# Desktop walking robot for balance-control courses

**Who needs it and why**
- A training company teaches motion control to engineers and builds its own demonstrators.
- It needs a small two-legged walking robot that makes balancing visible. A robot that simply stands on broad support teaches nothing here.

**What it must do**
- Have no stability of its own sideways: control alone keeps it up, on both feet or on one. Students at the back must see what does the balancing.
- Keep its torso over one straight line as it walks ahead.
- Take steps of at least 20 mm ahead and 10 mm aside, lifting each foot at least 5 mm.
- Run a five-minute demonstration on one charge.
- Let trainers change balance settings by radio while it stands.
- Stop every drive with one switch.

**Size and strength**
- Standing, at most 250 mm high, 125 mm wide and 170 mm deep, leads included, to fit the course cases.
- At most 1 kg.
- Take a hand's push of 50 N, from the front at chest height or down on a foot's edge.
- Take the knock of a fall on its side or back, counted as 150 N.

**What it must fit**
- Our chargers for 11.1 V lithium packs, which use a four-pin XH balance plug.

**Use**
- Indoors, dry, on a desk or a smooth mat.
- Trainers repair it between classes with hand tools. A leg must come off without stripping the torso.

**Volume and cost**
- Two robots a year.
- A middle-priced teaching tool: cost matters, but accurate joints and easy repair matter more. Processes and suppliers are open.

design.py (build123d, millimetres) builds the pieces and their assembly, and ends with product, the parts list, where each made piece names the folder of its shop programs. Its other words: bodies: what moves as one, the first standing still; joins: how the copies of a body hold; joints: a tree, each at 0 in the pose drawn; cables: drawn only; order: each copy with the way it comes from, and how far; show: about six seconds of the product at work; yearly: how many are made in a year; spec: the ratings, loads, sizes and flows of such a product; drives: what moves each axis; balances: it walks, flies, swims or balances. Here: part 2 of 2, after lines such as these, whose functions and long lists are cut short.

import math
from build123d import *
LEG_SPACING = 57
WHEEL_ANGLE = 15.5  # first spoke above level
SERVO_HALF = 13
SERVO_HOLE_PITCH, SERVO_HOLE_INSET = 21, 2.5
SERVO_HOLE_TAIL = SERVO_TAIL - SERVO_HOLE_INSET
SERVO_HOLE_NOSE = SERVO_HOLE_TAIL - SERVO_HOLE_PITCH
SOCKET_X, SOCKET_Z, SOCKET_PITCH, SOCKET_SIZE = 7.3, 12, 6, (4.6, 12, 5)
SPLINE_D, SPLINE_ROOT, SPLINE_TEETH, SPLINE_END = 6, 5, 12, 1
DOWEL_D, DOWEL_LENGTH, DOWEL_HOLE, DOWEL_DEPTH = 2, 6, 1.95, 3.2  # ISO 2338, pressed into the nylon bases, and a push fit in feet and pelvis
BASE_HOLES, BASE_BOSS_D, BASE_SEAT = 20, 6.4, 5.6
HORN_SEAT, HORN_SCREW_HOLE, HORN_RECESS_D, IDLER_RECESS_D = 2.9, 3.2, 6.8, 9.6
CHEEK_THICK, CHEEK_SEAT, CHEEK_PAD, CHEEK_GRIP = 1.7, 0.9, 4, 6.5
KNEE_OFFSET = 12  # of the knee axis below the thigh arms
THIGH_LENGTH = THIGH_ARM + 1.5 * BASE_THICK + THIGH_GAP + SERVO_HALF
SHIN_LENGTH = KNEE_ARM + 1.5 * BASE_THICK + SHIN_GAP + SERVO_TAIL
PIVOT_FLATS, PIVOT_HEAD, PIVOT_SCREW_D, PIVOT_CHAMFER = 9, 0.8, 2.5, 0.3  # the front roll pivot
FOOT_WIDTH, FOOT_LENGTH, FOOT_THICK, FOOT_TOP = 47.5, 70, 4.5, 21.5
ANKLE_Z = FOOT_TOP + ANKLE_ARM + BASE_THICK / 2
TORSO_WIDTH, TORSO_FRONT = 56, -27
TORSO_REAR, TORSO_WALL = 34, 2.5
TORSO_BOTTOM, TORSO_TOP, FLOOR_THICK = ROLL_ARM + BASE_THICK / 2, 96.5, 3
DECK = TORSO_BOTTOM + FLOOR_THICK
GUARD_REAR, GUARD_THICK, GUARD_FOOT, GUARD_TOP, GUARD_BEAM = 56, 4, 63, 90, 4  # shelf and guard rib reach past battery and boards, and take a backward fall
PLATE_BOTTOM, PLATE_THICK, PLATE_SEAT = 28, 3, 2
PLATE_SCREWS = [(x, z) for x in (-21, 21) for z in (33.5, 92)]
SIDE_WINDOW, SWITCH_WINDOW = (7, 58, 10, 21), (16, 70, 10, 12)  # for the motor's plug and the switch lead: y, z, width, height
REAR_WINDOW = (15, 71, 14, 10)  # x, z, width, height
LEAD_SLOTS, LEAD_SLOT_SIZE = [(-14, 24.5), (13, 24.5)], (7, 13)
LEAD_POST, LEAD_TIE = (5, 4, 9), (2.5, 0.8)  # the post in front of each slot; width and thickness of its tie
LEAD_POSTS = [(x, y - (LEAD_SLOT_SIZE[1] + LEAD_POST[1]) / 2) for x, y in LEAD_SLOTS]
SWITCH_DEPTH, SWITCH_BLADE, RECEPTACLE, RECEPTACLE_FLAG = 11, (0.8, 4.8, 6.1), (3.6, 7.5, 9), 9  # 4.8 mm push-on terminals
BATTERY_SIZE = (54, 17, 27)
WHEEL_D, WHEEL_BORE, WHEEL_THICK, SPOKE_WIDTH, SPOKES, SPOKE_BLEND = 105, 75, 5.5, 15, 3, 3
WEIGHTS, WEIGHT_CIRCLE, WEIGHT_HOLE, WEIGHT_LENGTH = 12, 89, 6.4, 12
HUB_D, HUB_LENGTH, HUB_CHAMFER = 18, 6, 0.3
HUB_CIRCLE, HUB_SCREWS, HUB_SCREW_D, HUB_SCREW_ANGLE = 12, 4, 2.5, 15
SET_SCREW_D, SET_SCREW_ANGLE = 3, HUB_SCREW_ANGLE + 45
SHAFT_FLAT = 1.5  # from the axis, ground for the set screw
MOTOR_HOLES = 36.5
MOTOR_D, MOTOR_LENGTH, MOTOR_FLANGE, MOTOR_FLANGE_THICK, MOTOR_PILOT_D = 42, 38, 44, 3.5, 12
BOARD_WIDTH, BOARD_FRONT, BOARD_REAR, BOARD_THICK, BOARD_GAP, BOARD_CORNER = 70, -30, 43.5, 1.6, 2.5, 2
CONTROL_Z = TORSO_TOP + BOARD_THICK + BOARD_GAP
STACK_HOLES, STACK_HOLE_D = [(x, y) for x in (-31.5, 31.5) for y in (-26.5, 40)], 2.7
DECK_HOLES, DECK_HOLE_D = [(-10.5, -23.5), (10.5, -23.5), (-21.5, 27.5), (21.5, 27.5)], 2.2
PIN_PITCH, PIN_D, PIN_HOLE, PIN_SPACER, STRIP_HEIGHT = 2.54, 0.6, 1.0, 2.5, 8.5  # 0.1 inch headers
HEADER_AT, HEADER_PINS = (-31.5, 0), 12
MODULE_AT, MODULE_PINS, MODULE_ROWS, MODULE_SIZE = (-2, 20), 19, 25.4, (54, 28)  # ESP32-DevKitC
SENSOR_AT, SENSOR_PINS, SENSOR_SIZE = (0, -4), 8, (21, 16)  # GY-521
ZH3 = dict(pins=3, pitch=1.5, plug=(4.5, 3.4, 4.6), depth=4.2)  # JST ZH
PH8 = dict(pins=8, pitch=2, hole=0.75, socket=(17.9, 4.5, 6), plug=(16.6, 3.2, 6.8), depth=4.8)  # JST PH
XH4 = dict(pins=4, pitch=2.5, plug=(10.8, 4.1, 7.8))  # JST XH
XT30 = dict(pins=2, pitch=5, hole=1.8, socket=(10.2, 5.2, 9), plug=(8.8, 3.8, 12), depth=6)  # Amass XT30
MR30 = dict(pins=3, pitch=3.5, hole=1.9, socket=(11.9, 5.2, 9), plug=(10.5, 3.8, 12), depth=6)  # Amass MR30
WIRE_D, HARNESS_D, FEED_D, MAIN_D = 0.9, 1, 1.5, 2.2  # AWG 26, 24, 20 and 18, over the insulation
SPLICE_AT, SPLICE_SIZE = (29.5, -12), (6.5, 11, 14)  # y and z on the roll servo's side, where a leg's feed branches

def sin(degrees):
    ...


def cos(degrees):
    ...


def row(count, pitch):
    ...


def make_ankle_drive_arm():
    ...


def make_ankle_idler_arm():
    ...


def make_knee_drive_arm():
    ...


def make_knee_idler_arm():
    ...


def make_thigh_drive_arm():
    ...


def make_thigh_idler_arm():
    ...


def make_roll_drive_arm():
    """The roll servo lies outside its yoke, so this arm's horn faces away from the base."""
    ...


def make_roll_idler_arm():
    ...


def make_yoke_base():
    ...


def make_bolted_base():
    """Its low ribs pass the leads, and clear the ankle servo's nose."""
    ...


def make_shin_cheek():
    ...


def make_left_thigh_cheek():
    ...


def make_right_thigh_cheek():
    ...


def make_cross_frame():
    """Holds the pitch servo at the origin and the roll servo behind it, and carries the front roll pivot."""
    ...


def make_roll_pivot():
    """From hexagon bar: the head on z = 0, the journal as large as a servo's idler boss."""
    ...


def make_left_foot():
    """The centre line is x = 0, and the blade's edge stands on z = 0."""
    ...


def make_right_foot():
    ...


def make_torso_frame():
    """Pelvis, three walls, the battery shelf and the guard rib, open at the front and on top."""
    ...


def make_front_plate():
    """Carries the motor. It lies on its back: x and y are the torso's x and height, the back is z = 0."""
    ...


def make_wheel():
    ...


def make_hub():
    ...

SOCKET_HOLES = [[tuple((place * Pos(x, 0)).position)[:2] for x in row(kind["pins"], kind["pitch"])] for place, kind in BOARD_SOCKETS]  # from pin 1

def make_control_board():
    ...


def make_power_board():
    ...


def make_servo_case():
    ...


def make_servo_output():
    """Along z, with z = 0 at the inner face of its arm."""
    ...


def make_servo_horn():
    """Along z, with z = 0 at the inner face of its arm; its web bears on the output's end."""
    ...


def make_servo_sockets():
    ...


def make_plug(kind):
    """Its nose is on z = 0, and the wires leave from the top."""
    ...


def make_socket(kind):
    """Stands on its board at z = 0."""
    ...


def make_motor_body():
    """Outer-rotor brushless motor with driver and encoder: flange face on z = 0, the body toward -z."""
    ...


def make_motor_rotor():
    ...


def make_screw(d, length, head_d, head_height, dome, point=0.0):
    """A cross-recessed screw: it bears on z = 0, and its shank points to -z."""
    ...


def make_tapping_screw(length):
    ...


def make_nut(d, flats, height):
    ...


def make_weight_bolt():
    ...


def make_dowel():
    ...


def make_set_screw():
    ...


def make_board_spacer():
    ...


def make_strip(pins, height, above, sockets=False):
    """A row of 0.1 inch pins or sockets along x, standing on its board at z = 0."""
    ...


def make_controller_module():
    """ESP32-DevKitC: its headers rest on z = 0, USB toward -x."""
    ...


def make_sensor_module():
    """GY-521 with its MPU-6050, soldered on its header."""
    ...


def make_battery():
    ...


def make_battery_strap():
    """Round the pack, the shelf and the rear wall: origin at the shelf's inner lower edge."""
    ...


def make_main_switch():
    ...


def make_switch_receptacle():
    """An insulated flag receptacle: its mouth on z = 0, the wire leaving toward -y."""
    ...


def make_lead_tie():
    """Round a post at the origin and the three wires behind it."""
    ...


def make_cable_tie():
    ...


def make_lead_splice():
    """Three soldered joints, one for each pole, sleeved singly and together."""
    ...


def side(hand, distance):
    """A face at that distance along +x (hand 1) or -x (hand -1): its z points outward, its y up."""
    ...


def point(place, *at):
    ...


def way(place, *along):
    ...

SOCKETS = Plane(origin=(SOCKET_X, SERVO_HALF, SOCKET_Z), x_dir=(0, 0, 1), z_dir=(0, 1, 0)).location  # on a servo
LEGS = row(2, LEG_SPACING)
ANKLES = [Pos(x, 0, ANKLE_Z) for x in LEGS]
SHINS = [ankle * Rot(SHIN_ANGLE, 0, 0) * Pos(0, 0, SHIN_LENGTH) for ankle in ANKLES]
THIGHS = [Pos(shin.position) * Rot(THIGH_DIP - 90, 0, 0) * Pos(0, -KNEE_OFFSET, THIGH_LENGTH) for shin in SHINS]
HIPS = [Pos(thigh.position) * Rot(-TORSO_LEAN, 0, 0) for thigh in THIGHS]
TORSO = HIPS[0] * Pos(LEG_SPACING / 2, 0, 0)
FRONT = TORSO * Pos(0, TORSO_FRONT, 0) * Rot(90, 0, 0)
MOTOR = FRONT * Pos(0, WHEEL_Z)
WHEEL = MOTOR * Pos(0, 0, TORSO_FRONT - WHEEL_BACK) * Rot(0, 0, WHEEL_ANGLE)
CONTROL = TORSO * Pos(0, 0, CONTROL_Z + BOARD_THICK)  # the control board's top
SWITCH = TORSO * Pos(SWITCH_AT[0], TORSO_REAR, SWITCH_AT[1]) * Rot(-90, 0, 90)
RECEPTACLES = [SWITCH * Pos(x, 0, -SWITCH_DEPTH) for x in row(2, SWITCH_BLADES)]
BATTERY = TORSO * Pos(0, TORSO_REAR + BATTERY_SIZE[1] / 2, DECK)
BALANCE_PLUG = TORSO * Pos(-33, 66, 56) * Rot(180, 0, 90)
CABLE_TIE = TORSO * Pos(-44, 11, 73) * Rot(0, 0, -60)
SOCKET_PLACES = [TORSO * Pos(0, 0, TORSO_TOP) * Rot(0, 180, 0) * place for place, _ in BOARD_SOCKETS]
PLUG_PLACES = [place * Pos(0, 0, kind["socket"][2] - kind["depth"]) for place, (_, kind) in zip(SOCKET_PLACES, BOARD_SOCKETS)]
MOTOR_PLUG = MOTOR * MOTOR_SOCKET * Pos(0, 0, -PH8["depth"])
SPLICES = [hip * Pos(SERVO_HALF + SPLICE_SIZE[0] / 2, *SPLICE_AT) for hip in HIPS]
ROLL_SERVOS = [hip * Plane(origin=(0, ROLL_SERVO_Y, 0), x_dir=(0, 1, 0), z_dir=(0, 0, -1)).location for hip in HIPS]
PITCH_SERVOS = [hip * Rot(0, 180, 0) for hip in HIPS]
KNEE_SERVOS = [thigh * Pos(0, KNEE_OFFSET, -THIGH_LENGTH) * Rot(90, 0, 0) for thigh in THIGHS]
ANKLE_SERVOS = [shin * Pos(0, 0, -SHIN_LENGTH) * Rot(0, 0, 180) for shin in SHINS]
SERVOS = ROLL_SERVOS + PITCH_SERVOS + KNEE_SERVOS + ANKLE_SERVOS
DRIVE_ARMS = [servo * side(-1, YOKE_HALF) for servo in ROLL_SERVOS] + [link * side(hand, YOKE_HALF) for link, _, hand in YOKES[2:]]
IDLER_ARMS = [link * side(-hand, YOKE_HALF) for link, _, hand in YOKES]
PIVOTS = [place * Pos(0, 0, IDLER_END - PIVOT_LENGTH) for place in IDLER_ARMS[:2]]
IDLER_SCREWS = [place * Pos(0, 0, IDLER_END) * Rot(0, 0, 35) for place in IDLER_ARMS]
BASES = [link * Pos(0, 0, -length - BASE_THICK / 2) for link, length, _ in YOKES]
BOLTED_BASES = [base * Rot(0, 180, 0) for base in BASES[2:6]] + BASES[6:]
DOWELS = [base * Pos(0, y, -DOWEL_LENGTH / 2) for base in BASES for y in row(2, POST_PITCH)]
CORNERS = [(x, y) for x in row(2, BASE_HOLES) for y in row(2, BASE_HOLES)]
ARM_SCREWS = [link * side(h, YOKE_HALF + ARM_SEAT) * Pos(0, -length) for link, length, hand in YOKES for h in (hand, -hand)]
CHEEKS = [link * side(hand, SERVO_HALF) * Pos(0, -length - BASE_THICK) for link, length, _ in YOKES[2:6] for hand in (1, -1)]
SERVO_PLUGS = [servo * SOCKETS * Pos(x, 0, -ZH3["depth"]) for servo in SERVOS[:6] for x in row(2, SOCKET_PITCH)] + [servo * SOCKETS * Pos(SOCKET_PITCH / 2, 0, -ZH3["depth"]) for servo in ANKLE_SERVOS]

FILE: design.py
def case_screws(servos, holes):
    """holes: (hand, y, z) on the servo."""
    return [servo * side(hand, SERVO_HALF + CHEEK_SEAT) * Pos(hand * y, z) for servo in servos for hand, y, z in holes]


HALF = SERVO_HOLE_PITCH / 2
TAIL_HOLES = [(hand, y, SERVO_HOLE_TAIL) for hand in (1, -1) for y in (-HALF, HALF)]
CASE_SCREWS = (
    case_screws(ROLL_SERVOS, [(-1, y, z) for y in (-HALF, HALF) for z in (SERVO_HOLE_TAIL, SERVO_HOLE_NOSE)])
    + case_screws(PITCH_SERVOS, TAIL_HOLES)
    + case_screws(KNEE_SERVOS, [(hand, HALF, z) for hand in (1, -1) for z in (SERVO_HOLE_TAIL, SERVO_HOLE_NOSE)])
    + case_screws(ANKLE_SERVOS, TAIL_HOLES)
)
WEIGHT_PLACES = [WHEEL * Rot(0, 0, a) * Pos(WEIGHT_CIRCLE / 2, 0) * Rot(0, 0, -a - WHEEL_ANGLE) for a in range(0, 360, 360 // WEIGHTS)]
SET_SCREW = WHEEL * Rot(0, 0, SET_SCREW_ANGLE) * Pos(SHAFT_FLAT + 6, 0, -HUB_LENGTH / 2) * Rot(0, 90, 0)

if __name__ == "__main__":
    servo_case, servo_output, servo_horn, servo_sockets, servo_plug = make_servo_case(), make_servo_output(), make_servo_horn(), make_servo_sockets(), make_plug(ZH3)
    roll_drive_arm, roll_idler_arm, thigh_drive_arm, thigh_idler_arm = make_roll_drive_arm(), make_roll_idler_arm(), make_thigh_drive_arm(), make_thigh_idler_arm()
    knee_drive_arm, knee_idler_arm, ankle_drive_arm, ankle_idler_arm = make_knee_drive_arm(), make_knee_idler_arm(), make_ankle_drive_arm(), make_ankle_idler_arm()
    yoke_base, bolted_base, cross_frame, dowel = make_yoke_base(), make_bolted_base(), make_cross_frame(), make_dowel()
    left_thigh_cheek, right_thigh_cheek, shin_cheek = make_left_thigh_cheek(), make_right_thigh_cheek(), make_shin_cheek()
    screw_6, screw_8, screw_10 = make_tapping_screw(6), make_tapping_screw(8), make_tapping_screw(10)
    case_screw, horn_screw, idler_screw = make_screw(2, 6, 3.8, 0.7, 0.2), make_screw(3, 6, 6, 1.3, 0.4), make_screw(2.6, 4, 8.2, 1.2, 0.3)
    roll_pivot, pivot_screw, receptacle, lead_tie = make_roll_pivot(), make_screw(PIVOT_SCREW_D, 4, 8, 1.2, 0.3), make_switch_receptacle(), make_lead_tie()
    hub_screw, stack_screw, motor_screw = make_screw(HUB_SCREW_D, 10, 5, 2.1, 1.05), make_screw(2.5, 8, 5, 2.1, 1.05), make_screw(3, 6, 6.4, 2, 1.1)
    weight_bolt, weight_nut, stack_nut, board_spacer = make_weight_bolt(), make_nut(6, 10, 5.2), make_nut(2.5, 5, 2), make_board_spacer()
    socket_strip, leg_socket, leg_plug, lead_splice = make_strip(MODULE_PINS, STRIP_HEIGHT, 0, sockets=True), make_socket(MR30), make_plug(MR30), make_lead_splice()
    assembly = Compound(children=[
        TORSO * make_torso_frame(),  # Torso frame-1
        FRONT * make_front_plate(),  # Front plate-1
        *[FRONT * Pos(x, z, PLATE_SEAT) * screw_8 for x, z in PLATE_SCREWS],  # Plate screw
        *[TORSO * Pos(leg + x, y, DECK) * screw_8 for leg in LEGS for x, y in CORNERS],  # Pelvis screw
        MOTOR * make_motor_body(),  # Wheel motor-1
        MOTOR * Rot(0, 0, WHEEL_ANGLE) * make_motor_rotor(),  # Wheel motor rotor-1
        *[MOTOR * Pos(v, v, PLATE_THICK) * Rot(0, 0, 30) * motor_screw for v in row(2, MOTOR_HOLES)],  # Motor screw
        WHEEL * Pos(0, 0, -HUB_LENGTH) * make_hub(),  # Hub-1
        SET_SCREW * make_set_screw(),  # Set screw-1
        WHEEL * make_wheel(),  # Wheel-1
        *[WHEEL * place * Pos(0, 0, WHEEL_THICK) * hub_screw for place in PolarLocations(HUB_CIRCLE / 2, HUB_SCREWS, HUB_SCREW_ANGLE)],  # Hub screw
        *[place * Rot(180, 0, 0) * weight_bolt for place in WEIGHT_PLACES],  # Weight bolt
        *[place * Pos(0, 0, WHEEL_THICK) * weight_nut for place in WEIGHT_PLACES],  # Weight nut
        TORSO * Pos(0, 0, TORSO_TOP + BOARD_THICK) * Rot(0, 180, 0) * make_power_board(),  # Power board-1
        *[TORSO * Pos(x, y, TORSO_TOP + BOARD_THICK) * screw_6 for x, y in DECK_HOLES],  # Deck screw
        TORSO * Pos(*HEADER_AT, TORSO_TOP + BOARD_THICK) * Rot(0, 0, 90) * make_strip(HEADER_PINS, BOARD_GAP, BOARD_THICK + 1),  # Board header-1
        *[TORSO * Pos(x, y, TORSO_TOP + BOARD_THICK) * board_spacer for x, y in STACK_HOLES],  # Board spacer
        TORSO * Pos(0, 0, CONTROL_Z) * make_control_board(),  # Control board-1
        *[CONTROL * Pos(x, y) * stack_screw for x, y in STACK_HOLES],  # Stack screw
        *[TORSO * Pos(x, y, TORSO_TOP) * Rot(180, 0, 90) * stack_nut for x, y in STACK_HOLES],  # Stack nut
        *[CONTROL * Pos(MODULE_AT[0], MODULE_AT[1] + y) * socket_strip for y in row(2, MODULE_ROWS)],  # Socket strip
        CONTROL * Pos(*MODULE_AT, STRIP_HEIGHT) * make_controller_module(),  # Controller module-1
        CONTROL * Pos(*SENSOR_AT) * make_sensor_module(),  # Inertial sensor-1
        SOCKET_PLACES[0] * make_socket(PH8),  # Harness socket-1
        PLUG_PLACES[0] * make_plug(PH8),  # Harness plug-1
        *[place * leg_socket for place in SOCKET_PLACES[1:3]],  # Leg socket
        *[place * leg_plug for place in PLUG_PLACES[1:3]],  # Leg plug
        SOCKET_PLACES[3] * make_socket(XT30),  # Battery socket-1
        PLUG_PLACES[3] * make_plug(XT30),  # Battery plug-1
        SOCKET_PLACES[4] * make_socket(XT30),  # Switch socket-1
        PLUG_PLACES[4] * make_plug(XT30),  # Switch plug-1
        MOTOR_PLUG * make_plug(PH8),  # Motor plug-1
        CABLE_TIE * make_cable_tie(),  # Cable tie-1
        *[TORSO * Pos(x, y, DECK) * lead_tie for x, y in LEAD_POSTS],  # Lead tie
        *[place * lead_splice for place in SPLICES],  # Lead splice
        SWITCH * make_main_switch(),  # Main switch-1
        *[place * receptacle for place in RECEPTACLES],  # Switch receptacle
        BATTERY * make_battery(),  # Battery-1
        BALANCE_PLUG * make_plug(XH4),  # Balance plug-1
        TORSO * Pos(0, TORSO_REAR - TORSO_WALL, TORSO_BOTTOM) * make_battery_strap(),  # Battery strap-1
        *[place * servo_case for place in SERVOS],  # Servo
        *[place * servo_output for place in DRIVE_ARMS],  # Servo output
        *[place * servo_horn for place in DRIVE_ARMS],  # Servo horn
        *[place * SOCKETS * servo_sockets for place in SERVOS],  # Servo sockets
        *[place * servo_plug for place in SERVO_PLUGS],  # Servo plug
        *[place * case_screw for place in CASE_SCREWS],  # Case screw
        *[place * cross_frame for place in HIPS],  # Cross frame
        *[place * roll_pivot for place in PIVOTS],  # Roll pivot
        *[place * roll_drive_arm for place in DRIVE_ARMS[0:2]],  # Roll drive arm
        *[place * roll_idler_arm for place in IDLER_ARMS[0:2]],  # Roll idler arm
        *[place * thigh_drive_arm for place in DRIVE_ARMS[2:4]],  # Thigh drive arm
        *[place * thigh_idler_arm for place in IDLER_ARMS[2:4]],  # Thigh idler arm
        *[place * knee_drive_arm for place in DRIVE_ARMS[4:6]],  # Knee drive arm
        *[place * knee_idler_arm for place in IDLER_ARMS[4:6]],  # Knee idler arm
        *[place * ankle_drive_arm for place in DRIVE_ARMS[6:8]],  # Ankle drive arm
        *[place * ankle_idler_arm for place in IDLER_ARMS[6:8]],  # Ankle idler arm
        *[place * Pos(0, 0, HORN_SEAT) * horn_screw for place in DRIVE_ARMS],  # Horn screw
        *[place * pivot_screw for place in IDLER_SCREWS[:2]],  # Pivot screw
        *[place * idler_screw for place in IDLER_SCREWS[2:]],  # Idler screw
        *[place * screw_8 for place in ARM_SCREWS],  # Arm screw
        *[place * yoke_base for place in BASES[:6]],  # Yoke base
        *[place * bolted_base for place in BOLTED_BASES],  # Bolted base
        *[place * dowel for place in DOWELS],  # Dowel
        *[place * Pos(x, y, BASE_SEAT) * screw_10 for place in BOLTED_BASES for x, y in CORNERS],  # Base screw
        *[place * left_thigh_cheek for place in CHEEKS[0:4:2]],  # Left thigh cheek
        *[place * right_thigh_cheek for place in CHEEKS[1:4:2]],  # Right thigh cheek
        *[place * shin_cheek for place in CHEEKS[4:]],  # Shin cheek
        *[place * Pos(0, 0, CHEEK_PAD) * screw_6 for place in CHEEKS],  # Cheek screw
        Pos(0, 0, 0) * make_right_foot(),  # Right foot-1
        Pos(0, 0, 0) * make_left_foot(),  # Left foot-1
    ])

# ================================ Product ================================

SIDES = ("right", "left")
YOKE_NAMES = ("Roll", "Thigh", "Knee", "Ankle")


def copies(name, first, count=1):
    return [f"{name}-{k}" for k in range(first, first + count)]


def made(name, material, finish):
    return {name: {"folder": name.lower().replace(" ", "_"), "material": material, "finish": finish}}


def bought(name, finish, material, grams, **more):
    return {"bought": name, "finish": finish, "material": material, "grams": grams, **more}


def thread(male, d, pitch, start, end):
    return {"male": male, "d": d, "pitch": pitch, "from": list(start), "to": list(end)}


# Servo number n (1 to 8) is joint (n - 1) // 2 of leg (n - 1) % 2.
def servo_unit(n):
    return [f"Servo-{n}", f"Servo output-{n}", f"Servo sockets-{n}"]


def plugs_of(n):
    return copies("Servo plug", 2 * n - 1, 2) if n <= 6 else copies("Servo plug", n + 6)


def case_parts(n):
    return [f"Servo-{n}", f"Servo sockets-{n}", *plugs_of(n), *copies("Case screw", 4 * n - 3, 4)]


def arm(n, kind):
    return f"{YOKE_NAMES[(n - 1) // 2]} {kind} arm-{(n - 1) % 2 + 1}"


def idler_screw_of(n):
    return f"Pivot screw-{n}" if n <= 2 else f"Idler screw-{n - 2}"


def yoke_parts(n):
    return [f"Servo output-{n}", f"Servo horn-{n}", arm(n, "drive"), arm(n, "idler"), f"Horn screw-{n}", *copies("Arm screw", 2 * n - 1, 2)]


def cheeks_of(n):
    """Those behind the yoke of servo n, on +x and on -x."""
    return [f"Left thigh cheek-{n - 2}", f"Right thigh cheek-{n - 2}"] if n <= 4 else copies("Shin cheek", 2 * n - 9, 2)


def dowels_of(n):
    return copies("Dowel", 2 * n - 1, 2)


def base_of(n):
    """The base between the arms of servo n."""
    return f"Yoke base-{n}" if n <= 6 else f"Bolted base-{n - 2}"


def backing_of(n):
    """In thigh and shin, the base that lies back to back with it."""
    return f"Bolted base-{n - 2}"


def bolted_parts(n):
    return [f"Bolted base-{n - 2}", *copies("Base screw", 4 * n - 11, 4)]


def link_parts(n):
    """The thigh or shin that servo n moves, with the next servo's case."""
    return [*yoke_parts(n), f"Yoke base-{n}", *dowels_of(n), *bolted_parts(n), *cheeks_of(n), *copies("Cheek screw", 2 * n - 5, 2), *case_parts(n + 2), idler_screw_of(n + 2)]


BODIES = {"torso": ["Torso frame-1"], "wheel": ["Wheel motor rotor-1", "Hub-1", "Set screw-1", "Wheel-1", *copies("Hub screw", 1, HUB_SCREWS), *copies("Weight bolt", 1, WEIGHTS), *copies("Weight nut", 1, WEIGHTS)]}
JOINTS = [{"name": "wheel", "type": "hinge", "on": "torso", "moves": "wheel", "at": point(MOTOR), "axis": way(MOTOR, 0, 0, 1)}]
DRIVES = [{"joint": "wheel", "by": ["Wheel motor-1", "Wheel motor rotor-1"], "rated": 0.025, "peak": 0.06, "speed": 18000}]
for k, name in enumerate(SIDES, 1):
    BODIES[f"{name} hip"] = [f"Cross frame-{k}", f"Roll pivot-{k}", f"Lead splice-{k}", *case_parts(k), *case_parts(k + 2), idler_screw_of(k), idler_screw_of(k + 2)]
    BODIES[f"{name} thigh"] = link_parts(k + 2)
    BODIES[f"{name} shin"] = link_parts(k + 4)
    BODIES[f"{name} foot"] = [f"{name.title()} foot-1", *yoke_parts(k + 6), *dowels_of(k + 6), *bolted_parts(k + 6)]
    # The ranges are limits set in the servos. A leg rolls inward once the other has rolled out of its way,
    # and hip pitch and ankle run to their ends once the knee has opened from the crouch.
    outward, opened = 3 - 2 * k, {f"{name} knee": -70}
    chain = [
        ("hip roll", "torso", f"{name} hip", HIPS, (0, 1, 0), sorted([-20 * outward, 25 * outward]), {f"{SIDES[k % 2]} hip roll": -25 * outward}),
        ("hip pitch", f"{name} hip", f"{name} thigh", THIGHS, (1, 0, 0), [-14, 92], opened),
        ("knee", f"{name} thigh", f"{name} shin", SHINS, (1, 0, 0), [-125, 12], None),
        ("ankle", f"{name} shin", f"{name} foot", ANKLES, (1, 0, 0), [-30, 105], opened),
    ]
    for j, (joint, on, moves, places, axis, span, after) in enumerate(chain):
        hinge = {"name": f"{name} {joint}", "type": "hinge", "on": on, "moves": moves, "at": point(places[k - 1]), "axis": way(places[k - 1], *axis), "range": span}
        JOINTS.append({**hinge, "after": after} if after else hinge)
        DRIVES.append({"joint": f"{name} {joint}", "by": servo_unit(k + 2 * j)[:2], "rated": 0.4, "peak": 0.55 if joint == "ankle" else 1.1, "speed": 460})  # an ankle is limited to 1 A


# ---- Leads ----
def lead(colours, d, stations):
    """Wires side by side, listed from pin 1; None leaves a pin empty. A station is (body, point, heading or None, the offset of each wire)."""
    centres = [Vector(s[1]) for s in stations]
    heads = [s[2] or list(((centres[i + 1] - centres[i]).normalized() + (centres[i] - centres[i - 1]).normalized()).normalized()) for i, s in enumerate(stations)]
    return [{"d": d, "finish": f"{colour} plastic", "through": [[s[0], list(c + s[3][w]), h] for s, c, h in zip(stations, centres, heads)]} for w, colour in enumerate(colours) if colour]


def via(body, place, at, across, heading=None, count=3, pitch=WIRE_D + 0.1):
    return body, point(place, *at), heading and way(place, *heading), [Vector(way(place, *across)) * v for v in row(count, pitch)]


def at_plug(body, place, kind, leaving):
    """Every plug has pin 1 at its -x end."""
    return via(body, place, (0, 0, kind["plug"][2]), (1, 0, 0), (0, 0, 1 if leaving else -1), kind["pins"], kind["pitch"])


def bundled(place, at, u, v, heading=None):
    """Eight wires in two rows."""
    offsets = [Vector(way(place, *u)) * a + Vector(way(place, *v)) * b for a in row(4, HARNESS_D) for b in row(2, HARNESS_D)]
    return "torso", point(place, *at), heading and way(place, *heading), offsets


X, Y, UP, DOWN = (1, 0, 0), (0, 1, 0), (0, 0, 1), (0, 0, -1)
MINUS_X, MINUS_Y = (-1, 0, 0), (0, -1, 0)
BUS_WIRES, POWER_WIRES = ("yellow", "red", "black"), (None, "red", "black")  # signal, 7.4 V and ground, at every servo plug


def leg_feed(k):
    """From the power board, past its tie and through the pelvis, to the splice on the hip."""
    hip, slot, window = f"{SIDES[k]} hip", LEAD_SLOTS[k][0], REAR_WINDOW[0] + 6 * k - 3
    tied, splice = LEAD_POSTS[k][1] + (LEAD_POST[1] + FEED_D) / 2, SPLICE_SIZE[2] / 2
    inside = [
        ((window, TORSO_REAR - TORSO_WALL / 2, REAR_WINDOW[1]), MINUS_X, (0, -1, -0.3)),
        (((4, 18)[k], 24, 60), (-0.3, 1, -0.3 + 0.3 * k), None),
        ((slot, tied, DECK + LEAD_POST[2] + 2), X, DOWN),
        ((slot, tied, TORSO_BOTTOM - 1), X, DOWN),
    ]
    if k == 0:
        outside = [((16, 28, 19), X, None), ((17, 37, 9), (1, 0.6, 0), None), ((16.5, SPLICE_AT[0], SPLICE_AT[1] + splice), X, DOWN)]
    else:
        outside = [((-17, 31, 18), X, None), ((-20, 34, 0), (1, 1, 0), None), ((-16, 32, -22), Y, None), ((0, 31, -29), Y, X), ((16.5, SPLICE_AT[0], SPLICE_AT[1] - splice), Y, UP)]
    stations = [via(body, place, *station, pitch=FEED_D + 0.1) for body, place, run in (("torso", TORSO, inside), (hip, HIPS[k], outside)) for station in run]
    return lead(("white", "red", "black"), FEED_D, [at_plug("torso", PLUG_PLACES[1 + k], MR30, True), *stations])


def leg_branches(k):
    """From the splice to each servo. Hip and knee servos draw through both their sockets, and none passes current on."""
    hip, thigh, shin = (f"{SIDES[k]} {link}" for link in ("hip", "thigh", "shin"))
    h, t, s, inward = HIPS[k], THIGHS[k], SHINS[k], 1 - 2 * k
    front, rear = (SPLICE_AT[0] + y for y in row(2, SPLICE_SIZE[1]))

    def to_thigh(j):
        """Lead j of the three that cross the hip, side by side through the cross frame's windows and then as one bundle."""
        z = SPLICE_AT[1] - 3 * j
        return [
            *[via(hip, h, (*at, z), DOWN, heading) for at, heading in [((16.3, front), MINUS_Y), ((16.3, 20.9), MINUS_Y), ((13.3, 17.9), MINUS_X), ((-14, 17.9), MINUS_X)]],
            via(hip, h, (-22 + 2.6 * j, 14 - j, -20), X, (0, -0.6, -1)),
            via(hip, h, (-12, -3, -34 + 1.1 * j), (1, 1, 0), (0.7, -0.7, -0.3)),
            via(thigh, t, (0, 15, -29 + 1.1 * j), X, (0.3, -1, 0.3)),
        ]

    wires = []
    for i, colours in enumerate((BUS_WIRES, POWER_WIRES)):
        roll, pitch, knee = (SERVO_PLUGS[4 * j + 2 * k + i] for j in range(3))
        z, y = -SOCKET_Z - row(2, SOCKET_PITCH)[i], 2 - 4 * i
        wires += lead(colours, WIRE_D, [*[via(hip, h, (17, at, z), DOWN, Y, pitch=ZH3["pitch"]) for at in (rear, 37.9)], at_plug(hip, roll, ZH3, False)])
        turns = [((17.8, front), MINUS_Y), ((17.8, 20.9), MINUS_Y), ((13.3, 16.5), MINUS_X), ((-4.2, 16.5), MINUS_X)]
        wires += lead(colours, WIRE_D, [*[via(hip, h, (*at, z), DOWN, heading) for at, heading in turns], at_plug(hip, pitch, ZH3, False)])
        through_bases = [via(thigh, t, (7.5, y, z), MINUS_Y, DOWN) for z in (-35, -43)]
        wires += lead(colours, WIRE_D, [*to_thigh(i), via(thigh, t, (5.5, 7 - 2 * i, -28.5 + 2 * i), (1, -0.1, 0.8), (0.3, -1, -0.3)), *through_bases, at_plug(thigh, knee, ZH3, False)])
    return wires + lead(BUS_WIRES, WIRE_D, [
        *to_thigh(-1)[:-1],
        via(thigh, t, (3 * inward - 1, 20.5, -30), (1, inward, 0.5)),
        via(thigh, t, (18 * inward, 12, -33), (0, -0.5, 1)),
        via(thigh, t, (25 * inward, 17, -45), (inward, -0.5, -0.2)),
        via(shin, s, (24 * inward, 1, -26), (inward, 0, -0.5)),
        via(shin, s, (13 * inward, 20, -29), Y, (-inward, 0.1, 0)),
        via(shin, s, (4.75 * inward, 14, -29), (-inward, 0, 0), MINUS_Y),
        via(shin, s, (4.75 * inward, -13.5, -29), (-inward, 0, 0), MINUS_Y),
        via(shin, s, (3 * inward - 3.5, -19, -34), (-inward, 0, 0.6)),
        at_plug(shin, SERVO_PLUGS[12 + k], ZH3, False),
    ])


HARNESS = lead(("red", "black", "orange", "white", "blue", "green", "brown", "purple"), HARNESS_D, [
    at_plug("torso", PLUG_PLACES[0], PH8, True),
    bundled(TORSO, (-29, 42, 78), (0, 0, 1), (0, 1, 0), (-1, 0, 0)),
    bundled(TORSO, (-37, 34, 87), (0.3, 0.6, 0.7), (-1, 0.3, 0)),
    bundled(TORSO, (-45, 21, 90), (0, -0.5, 1), (-1, 0.5, 0)),
    bundled(CABLE_TIE, (0, 0, 3), (-0.5, -1, 0), (-1, 0.5, 0), (0, 0, -1)),
    bundled(CABLE_TIE, (0, 0, -3), (-0.5, -1, 0), (-1, 0.5, 0), (0, 0, -1)),
    bundled(TORSO, (-37, 7, 55), (0, 0, -1), (0, -1, 0), (1, 0, 0)),
    at_plug("torso", MOTOR_PLUG, PH8, False),
])
BATTERY_LEADS = lead(("black", "red"), MAIN_D, [
    via("torso", BATTERY, (BATTERY_SIZE[0] / 2, 0, 14), MINUS_Y, X, 2, 4),
    via("torso", TORSO, (36, 40, 57), MINUS_Y, (0, -0.4, 1), 2, 2.6),
    at_plug("torso", PLUG_PLACES[3], XT30, False),
])
BALANCE_LEADS = lead(("black", "black", "black", "red"), 1.2, [
    via("torso", BATTERY, (-BATTERY_SIZE[0] / 2, 0, 6), Y, MINUS_X, 4, 1.3),
    via("torso", TORSO, (-38, 54, 34), X, (0, 1, -0.2), 4, 1.3),
    at_plug("torso", BALANCE_PLUG, XH4, False),
])
SWITCH_LEADS = [wire for place, (x, y), z in zip(RECEPTACLES, SOCKET_HOLES[4], row(2, 4)) for wire in lead(("white",), MAIN_D, [
    via("torso", place, (0, -RECEPTACLE_FLAG, RECEPTACLE[0] / 2 - RECEPTACLE[2]), X, MINUS_Y, 1),
    via("torso", TORSO, (TORSO_WIDTH / 2 - 6, SWITCH_WINDOW[0] + 1, SWITCH_WINDOW[1] - 2 - z), Y, (1, -0.15, 0.1), 1),
    via("torso", TORSO, (-x, y, TORSO_TOP - XT30["socket"][2] + XT30["depth"] - XT30["plug"][2]), Y, UP, 1),
])]


# ---- Order of assembly ----
def put(names, place=None, along=(0, 0, 1), travel=12):
    step = {"put": [names] if isinstance(names, str) else names}
    return {**step, "from": way(place, *along), "travel": travel} if place else step


def screw_in(name, places, first=1):
    return [put(f"{name}-{first + i}", place) for i, place in enumerate(places)]


def servo_steps(n):
    return [put(servo_unit(n)), put(plugs_of(n), SERVOS[n - 1] * SOCKETS, travel=6)]


def servo_group(n):
    return {"group": f"servo {n}", "steps": servo_steps(n)}


def case_screw_steps(n):
    return screw_in("Case screw", CASE_SCREWS[4 * n - 4:4 * n], 4 * n - 3)


def drive_arm_steps(n):
    return [put(name, DRIVE_ARMS[n - 1]) for name in (f"Servo horn-{n}", arm(n, "drive"), f"Horn screw-{n}")]


def close_yoke_steps(n):
    idler = IDLER_ARMS[n - 1]
    return [put(f"Arm screw-{2 * n - 1}", ARM_SCREWS[2 * n - 2]), put(arm(n, "idler"), idler), put([idler_screw_of(n), f"Arm screw-{2 * n}"], idler)]


def base_steps(n, under):
    base, *screws = bolted_parts(n)
    return [put(under), *[put(names, BOLTED_BASES[n - 3]) for names in (dowels_of(n), base, screws)]]


def link_steps(n):
    first, second = cheeks_of(n)
    places = CHEEKS[2 * n - 6:2 * n - 4]
    return [
        *base_steps(n, f"Yoke base-{n}"),
        put(first, places[0], travel=20), put(f"Cheek screw-{2 * n - 5}", places[0]),
        servo_group(n + 2), put(f"@servo {n + 2}", BOLTED_BASES[n - 3], travel=30),
        put(second, places[1], travel=20), put(f"Cheek screw-{2 * n - 4}", places[1]),
        *case_screw_steps(n + 2),
    ]


def leg_steps(k):
    hip = HIPS[k - 1]
    steps = [
        *servo_steps(k), *drive_arm_steps(k), put(f"Cross frame-{k}", hip, (0, 0, -1), 45), *case_screw_steps(k),
        put(f"Roll pivot-{k}", hip, (0, 1, 0), 8), servo_group(k + 2),
        {"put": [f"@servo {k + 2}"], "path": [[30 * v for v in way(hip, 0, 0, 1)], [40 * v for v in way(hip, 0, -1, 0)]]}, *case_screw_steps(k + 2),
        put(f"Yoke base-{k}", hip, (0, -1, 0), 35), *close_yoke_steps(k), put(dowels_of(k), hip), put(f"Lead splice-{k}", hip, (1, 0, 0)),
    ]
    for n, link, parts in [(k + 2, "thigh", link_steps(k + 2)), (k + 4, "shin", link_steps(k + 4)), (k + 6, "foot", base_steps(k + 6, f"{SIDES[k - 1].title()} foot-1"))]:
        group = f"{SIDES[k - 1]} {link} parts"
        steps += [*drive_arm_steps(n), {"group": group, "steps": parts}, put(f"@{group}", IDLER_ARMS[n - 1], travel=70), *close_yoke_steps(n)]
    return steps


# For service, a leg comes off at its pivot screw and its rear arm screw. Its lead is unplugged, and its tie is reached through a side wall's lead window.
# No lead is soldered to a board: the stack comes off at its four deck screws
# once the controller module and the five plugs outside the torso are pulled. The switch keeps its receptacles and its lead.
ORDER = [
    put("Torso frame-1"),
    *[step for k, name in enumerate(SIDES, 1) for step in (
        {"group": f"{name} leg", "steps": leg_steps(k)}, put(f"@{name} leg", TORSO, (0, 0, -1), 30), put(copies("Pelvis screw", 4 * k - 3, 4), TORSO, travel=75))],
    {"put": copies("Lead tie", 1, 2), "in_place": "tied"}, put("Main switch-1", SWITCH, travel=20), put(copies("Switch receptacle", 1, 2), SWITCH, (0, 0, -1), 8),
    {"group": "wheel drive", "steps": [put(["Wheel motor-1", "Wheel motor rotor-1"]), put("Front plate-1", MOTOR, travel=30), put(copies("Motor screw", 1, 2), MOTOR)]},
    put("@wheel drive", MOTOR, travel=50), put(copies("Plate screw", 1, 4), MOTOR), put("Motor plug-1", MOTOR_PLUG),
    {"group": "board stack", "steps": [
        put("Power board-1"), put(["Harness socket-1", *copies("Leg socket", 1, 2), "Battery socket-1", "Switch socket-1"], SOCKET_PLACES[0]), put(["Board header-1", *copies("Board spacer", 1, 4)], TORSO),
        {"group": "control unit", "steps": [put("Control board-1"), put([*copies("Socket strip", 1, 2), "Inertial sensor-1"], TORSO)]},
        put("@control unit", TORSO), put(copies("Stack screw", 1, 4), TORSO), put(copies("Stack nut", 1, 4), TORSO, (0, 0, -1))]},
    put("@board stack", TORSO, travel=20), put(copies("Deck screw", 1, 4), TORSO, travel=20), put("Controller module-1", TORSO),
    *[{"put": [name], "path": [[8 * v for v in way(TORSO, *DOWN)], [50 * v for v in way(TORSO, *Y)]]} for name in ("Switch plug-1", *copies("Leg plug", 1, 2), "Harness plug-1")],
    {"put": ["Cable tie-1"], "in_place": "tied"},
    put("Hub-1", MOTOR, travel=15), put("Set screw-1", SET_SCREW),
    {"group": "weighted wheel", "steps": [put("Wheel-1"), put(copies("Weight bolt", 1, WEIGHTS), MOTOR, (0, 0, -1)), put(copies("Weight nut", 1, WEIGHTS), MOTOR)]},
    put("@weighted wheel", MOTOR, travel=15), put(copies("Hub screw", 1, HUB_SCREWS), MOTOR),
    put("Battery-1", TORSO, (0, 1, 0), 20), {"put": ["Battery strap-1"], "in_place": "tied"}, put("Balance plug-1", TORSO, (0, 1, 0)), put("Battery plug-1", PLUG_PLACES[3], travel=7),
]


# ---- Walking ----
def foot_at(forward, lift, outward=0):
    """Roll, pitch, knee and ankle from the pose as drawn, with the blade moved so far and kept level."""
    hip, thigh = THIGHS[0].position, math.hypot(THIGH_LENGTH, KNEE_OFFSET)

    def solve(y, drop):
        reach, heading = math.hypot(y, drop), math.degrees(math.atan2(y, drop))
        at_hip = math.degrees(math.acos((thigh**2 + reach**2 - SHIN_LENGTH**2) / (2 * thigh * reach)))
        at_ankle = math.degrees(math.acos((SHIN_LENGTH**2 + reach**2 - thigh**2) / (2 * SHIN_LENGTH * reach)))
        return heading - at_hip, heading + at_ankle

    roll = math.degrees(math.atan2(outward, hip.Z))
    drop = (hip.Z - lift - LEG_SPACING / 2 * sin(roll)) / cos(roll) - ANKLE_Z
    before, after = solve(-hip.Y, hip.Z - ANKLE_Z), solve(-hip.Y - forward, drop)
    upper, lower = after[0] - before[0], after[1] - before[1]
    return roll, upper, lower - upper, -lower


def stride(right, left, wheel, seconds=0.35):
    move = {"wheel": wheel}
    for name, sign, (roll, *pitches) in zip(SIDES, (1, -1), (right, left)):
        move.update({f"{name} {joint}": round(angle, 1) for joint, angle in zip(("hip roll", "hip pitch", "knee", "ankle"), (sign * roll, *pitches))})
    return {"move": move, "seconds": seconds}


STEP, SIDE_STEP, SET_BACK = 24, 12, 16  # it walks with its feet set back and its weight over the toes, which keeps the standing knee's lever short
STAND, MIDWAY, RAISED = foot_at(0, 0), foot_at(-SET_BACK, 0), foot_at(-SET_BACK, 8, 4)
AHEAD, BEHIND = foot_at(STEP / 2 - SET_BACK, 0), foot_at(-STEP / 2 - SET_BACK, 0)
ASIDE, APART, UNDER = foot_at(-SET_BACK, 6, SIDE_STEP), foot_at(-SET_BACK, 0, SIDE_STEP), foot_at(-SET_BACK, 0, -1)
SWUNG_BACK = (4, 40, 10, -18)

# In the side step its weight crosses while both blades are down, so a foot lifts only when the weight is over the other.
SHOW = [
    stride(RAISED, MIDWAY, 200), stride(AHEAD, BEHIND, 340), stride(MIDWAY, RAISED, 140), stride(BEHIND, AHEAD, -60),
    stride(RAISED, MIDWAY, 160), stride(AHEAD, BEHIND, 300), stride(MIDWAY, RAISED, 100), stride(MIDWAY, MIDWAY, 0),
    stride(ASIDE, UNDER, -240), stride(APART, UNDER, -360, 0.25), stride(UNDER, APART, -420, 0.5), stride(UNDER, ASIDE, -240, 0.25), stride(MIDWAY, RAISED, 60),
    stride(MIDWAY, SWUNG_BACK, 420, 0.7), stride(MIDWAY, RAISED, 120, 0.6), stride(STAND, STAND, 0),
]

SERVO = "bus servo KRS-3304, metal gears, 7.4 V, 1.1 N m"
WHEEL_MOTOR = "brushless motor 42 mm, 12 V 10 W, with driver and 100-pulse encoder"
WHITE, NYLON = "white plastic", "PA6"
product = {
    "name": "Reaction-wheel biped robot",
    "yearly": 2,
    "pieces": {
        **made("Torso frame", "PETG", "black plastic"),
        **made("Front plate", "PETG", "black plastic"),
        **made("Wheel", "PETG", "#a4a4aa plastic"),
        **made("Right foot", "PETG", "black plastic"),
        **made("Left foot", "PETG", "black plastic"),
        "Hub": {"folder": "hub", "material": "aluminium 6061-T6", "finish": "aluminium"},
        **made("Roll pivot", "brass C360", "brass"),
        **made("Power board", "FR4", "green plastic"),
        **made("Control board", "FR4", "green plastic"),
        # at this number they are sintered
        **{name: piece for joint in YOKE_NAMES for kind in ("drive", "idler") for name, piece in made(f"{joint} {kind} arm", "PA12", "black plastic").items()},
        **made("Yoke base", "PA12", "black plastic"),
        **made("Bolted base", "PA12", "black plastic"),
        **made("Left thigh cheek", "PA12", "black plastic"),
        **made("Right thigh cheek", "PA12", "black plastic"),
        **made("Shin cheek", "PA12", "black plastic"),
        **made("Cross frame", "PA12", "black plastic"),
        "Servo": bought(SERVO, "black plastic", "PA6-GF30", 31.3),
        "Servo output": bought(SERVO, "aluminium", "aluminium 7075-T6", 2, threads=[thread(False, 3, 0.5, (0, 0, SPLINE_END), (0, 0, SPLINE_END - 6.5))]),
        "Servo horn": bought("single-arm servo horn for the 6 mm serration", "black paint", "aluminium 6061-T6", 0.8),
        "Servo sockets": bought(SERVO, WHITE, NYLON, 0.4),
        "Wheel motor": bought(WHEEL_MOTOR, "zinc steel", "steel DC01", 85, threads=[thread(False, 3, 0.5, (x, y, 0), (x, y, -MOTOR_FLANGE_THICK)) for x in row(2, MOTOR_HOLES) for y in row(2, MOTOR_HOLES)]),
        "Wheel motor rotor": bought(WHEEL_MOTOR, "steel", "stainless steel 420", 40),
        "Battery": bought("LiPo battery pack 3S 11.1 V 450 mAh 45C", "#d8343a plastic", "PET", 44),
        "Battery strap": bought("hook-and-loop strap 10 x 150", "black fabric", "fabric", 1),
        "Main switch": {"bought": "SWITCH rocker", "finish": "black plastic"},  # the 16 A version
        "Controller module": bought("ESP32-DevKitC module, 3.3 V 0.5 W", "black plastic", "FR4", 10),
        "Inertial sensor": bought("GY-521 module with MPU-6050, 3.3 V", "blue plastic", "FR4", 2),
        "Socket strip": bought("socket strip 1 x 19, 2.54 mm", WHITE, NYLON, 1.5),
        "Board header": bought("pin header 1 x 12, 2.54 mm", "black plastic", NYLON, 0.8),
        "Board spacer": bought("brass spacer 5 x 2.7 x 2.5", "nickel", "brass C360", 0.3),
        "Harness socket": bought("connector JST B8B-PH-K", WHITE, NYLON, 0.5),
        "Harness plug": bought("plug JST PHR-8", WHITE, NYLON, 0.4),
        "Motor plug": bought("plug JST PHR-8", WHITE, NYLON, 0.4),
        "Leg socket": bought("connector Amass MR30PB-M, 15 A", "yellow plastic", NYLON, 1.3),
        "Leg plug": bought("plug Amass MR30-FB, 15 A", "yellow plastic", NYLON, 1.3),
        "Lead splice": bought("three solder splice connectors in one heat-shrink sleeve", "black plastic", "PVC", 1.5),
        "Servo plug": bought("plug JST ZHR-3", WHITE, NYLON, 0.1),
        **{f"{name} socket": bought("connector Amass XT30UPB-M, 15 A", "yellow plastic", NYLON, 1) for name in ("Battery", "Switch")},
        **{f"{name} plug": bought("plug Amass XT30U-F, 15 A", "yellow plastic", NYLON, 1) for name in ("Battery", "Switch")},
        "Balance plug": bought("plug JST XHP-4", WHITE, NYLON, 0.4),
        "Cable tie": bought("cable tie 3.5 mm", WHITE, NYLON, 0.1),
        "Lead tie": bought("cable tie 2.5 mm", "black plastic", NYLON, 0.1),
        "Switch receptacle": bought("insulated flag receptacle 4.8 x 0.8, 15 A", "red plastic", "brass C260", 0.6),
        "Weight bolt": {"bought": f"ISO4017 M6x{WEIGHT_LENGTH}", "finish": "zinc steel"},
        "Weight nut": {"bought": "ISO4032 M6", "finish": "zinc steel"},
        "Hub screw": {"bought": "ISO7045 M2.5x10", "finish": "zinc steel"},
        "Stack screw": {"bought": "ISO7045 M2.5x8", "finish": "zinc steel"},
        "Stack nut": {"bought": "ISO4032 M2.5", "finish": "zinc steel"},
        "Set screw": {"bought": "ISO4026 M3x6"},
        "Dowel": {"bought": f"ISO2338 {DOWEL_D}x{DOWEL_LENGTH}"},
        **{name: {"bought": f"TAPPING 2x{length}", "finish": "zinc steel"} for name, length in [("Plate screw", 8), ("Pelvis screw", 8), ("Deck screw", 6), ("Arm screw", 8), ("Base screw", 10), ("Cheek screw", 6)]},
        "Motor screw": bought("binding-head screw M3x6, JIS B 1111", "zinc steel", "cold-heading steel C10C", 0.7, threads=[thread(True, 3, 0.5, (0, 0, 0), (0, 0, -6))]),
        "Horn screw": bought("low-head screw M3x6", "zinc steel", "cold-heading steel C10C", 0.6, threads=[thread(True, 3, 0.5, (0, 0, 0), (0, 0, -6))]),
        "Case screw": bought("low-head tapping screw 2x6", "zinc steel", "cold-heading steel C10C", 0.2, threads=[thread(True, 2, -0.6, (0, 0, 0), (0, 0, -6))]),
        "Pivot screw": bought("wafer-head screw M2.5x4, yellow zinc", "brass", "cold-heading steel C10C", 0.6, threads=[thread(True, PIVOT_SCREW_D, 0.45, (0, 0, 0), (0, 0, -4))]),
        "Idler screw": bought("flat-head tapping screw 2.6x4, yellow zinc", "brass", "cold-heading steel C10C", 0.6, threads=[thread(True, 2.6, -0.9, (0, 0, 0), (0, 0, -4))]),
    },
    "bodies": BODIES,
    "joins": [
        *[[f"Servo horn-{n}", other, "press"] for n in range(1, 9) for other in (f"Servo output-{n}", arm(n, "drive"))],
        *[[arm(n, kind), base_of(n), "press"] for n in range(1, 9) for kind in ("drive", "idler")],
        *[[cheek, backing_of(n), "press"] for n in range(3, 7) for cheek in cheeks_of(n)],
        *[[dowel, base_of(n), "press"] for n in range(1, 9) for dowel in dowels_of(n)],
        *[[dowel, backing_of(n), "press"] for n in range(3, 7) for dowel in dowels_of(n)],
        *[[f"Lead splice-{k}", f"Servo-{k}", "glue"] for k in (1, 2)],  # double-sided tape
        *[[plug, f"Servo sockets-{n}", "press"] for n in range(1, 9) for plug in plugs_of(n)],
        *[[f"{name} plug-{k}", f"{name} socket-{k}", "press"] for name, k in [("Harness", 1), ("Leg", 1), ("Leg", 2), ("Battery", 1), ("Switch", 1)]],
        *[[name, "Power board-1", "solder"] for name in ("Harness socket-1", "Leg socket-1", "Leg socket-2", "Battery socket-1", "Switch socket-1", "Board header-1")],
        *[[name, "Control board-1", "solder"] for name in ("Socket strip-1", "Socket strip-2", "Inertial sensor-1", "Board header-1")],
        *[["Controller module-1", strip, "press"] for strip in copies("Socket strip", 1, 2)],
        ["Motor plug-1", "Wheel motor-1", "press"],
        ["Main switch-1", "Torso frame-1", "snap"],
        *[[name, "Main switch-1", "press"] for name in copies("Switch receptacle", 1, 2)],
        *[[name, "Torso frame-1", "tie"] for name in copies("Lead tie", 1, 2)],
        *[[nut, bolt, "glue"] for nut, bolt in zip(copies("Weight nut", 1, WEIGHTS) + copies("Stack nut", 1, 4), copies("Weight bolt", 1, WEIGHTS) + copies("Stack screw", 1, 4))],
        *[[screw, "Hub-1", "glue"] for screw in ["Set screw-1", *copies("Hub screw", 1, HUB_SCREWS)]],
        *[[screw, "Wheel motor-1", "glue"] for screw in copies("Motor screw", 1, 2)],
        *[[f"Horn screw-{n}", f"Servo output-{n}", "glue"] for n in range(1, 9)],
        *[[f"Pivot screw-{k}", f"Roll pivot-{k}", "glue"] for k in (1, 2)],
        ["Battery strap-1", "Battery-1", "tie"],
        ["Battery strap-1", "Torso frame-1", "tie"],
    ],
    "joints": JOINTS,
    "drives": DRIVES,
    "balances": True,  # sideways it stands on a knife edge, and falls when the wheel is off
    # Rails
    #   11.1 V, 13 to 15 A with every drive stalled: battery (20 A), XT30, 15 A fuse, 16 A main switch (it cuts every drive), and a cut-off that
    #     opens under 9.7 V and stays open until the switch has been off; feeds the three converters and the wheel motor.
    #   Wheel motor, 0.7 A at rated torque and 1.7 A peak: from that rail through a 2 A fuse of its own, PH plugs (2 A) and AWG 24.
    #   7.4 V, one for each leg: an LM3150 converter limited to 10 A. A servo takes 2 A at stall (0.55 N m per A), four take 8 A, a standing leg 1.2 A.
    #     An MR30 plug (15 A) and AWG 20 lead to the splice on the hip, and from there each servo has its own branch.
    #     The ZH contacts that servos are sold with bear 1 A: hip and knee servos draw through both their sockets, 1 A each at stall.
    #     An ankle draws through one: at every start the ESP32 sets its servo's current limit to 1 A. The rails are sized without counting on that.
    #   3.3 V, 0.2 A: an AP63203; feeds the wheel's encoder and, through the board header, the ESP32 and the inertial sensor.
    # Signals
    #   Servos: each has its driver and potentiometer inside; one half-duplex bus on the white or yellow wire, from the ESP32's UART2.
    #   Wheel motor: its driver and encoder are inside; the harness carries 11.1 V, ground, 3.3 V, PWM, direction, brake, A and B.
    #     Resistors on the control board hold it stopped while the ESP32 starts.
    #   Inertial sensor: I2C on the control board. Battery voltage: a divider into the ESP32, which warns before the cut-off opens.
    #   The balance plug is for the charger, and hangs free.
    "cables": [*leg_feed(0), *leg_branches(0), *leg_feed(1), *leg_branches(1), *HARNESS, *BATTERY_LEADS, *BALANCE_LEADS, *SWITCH_LEADS],
    "order": ORDER,
    "show": SHOW,
    "spec": {
        "grams": 800,
        "volts": 11.1,
        "loads": [
            *[{"joint": drive["joint"], "newton_metres": drive["peak"]} for drive in DRIVES[:5]],
            # A hand's push on the wheel's rim and on a foot's edge, and the knock of a fall on its side and on its back.
            {"on": "Wheel-1", "newtons": 50, "way": way(WHEEL, 0, 0, -1), "at": point(WHEEL, WEIGHT_CIRCLE / 2 + 6, 0, WHEEL_THICK)},
            {"on": "Left foot-1", "newtons": 50, "way": [0, 0, -1], "at": [FOOT_WIDTH - 2, 0, FOOT_TOP]},
            {"on": "Wheel-1", "newtons": 150, "way": way(WHEEL, 1, 0, 0), "at": point(WHEEL, -WHEEL_D / 2, 0, WHEEL_THICK / 2)},
            {"on": "Torso frame-1", "newtons": 150, "way": way(TORSO, 0, -1, 0), "at": point(TORSO, 0, GUARD_REAR, GUARD_TOP - 3)},
        ],
    },
}
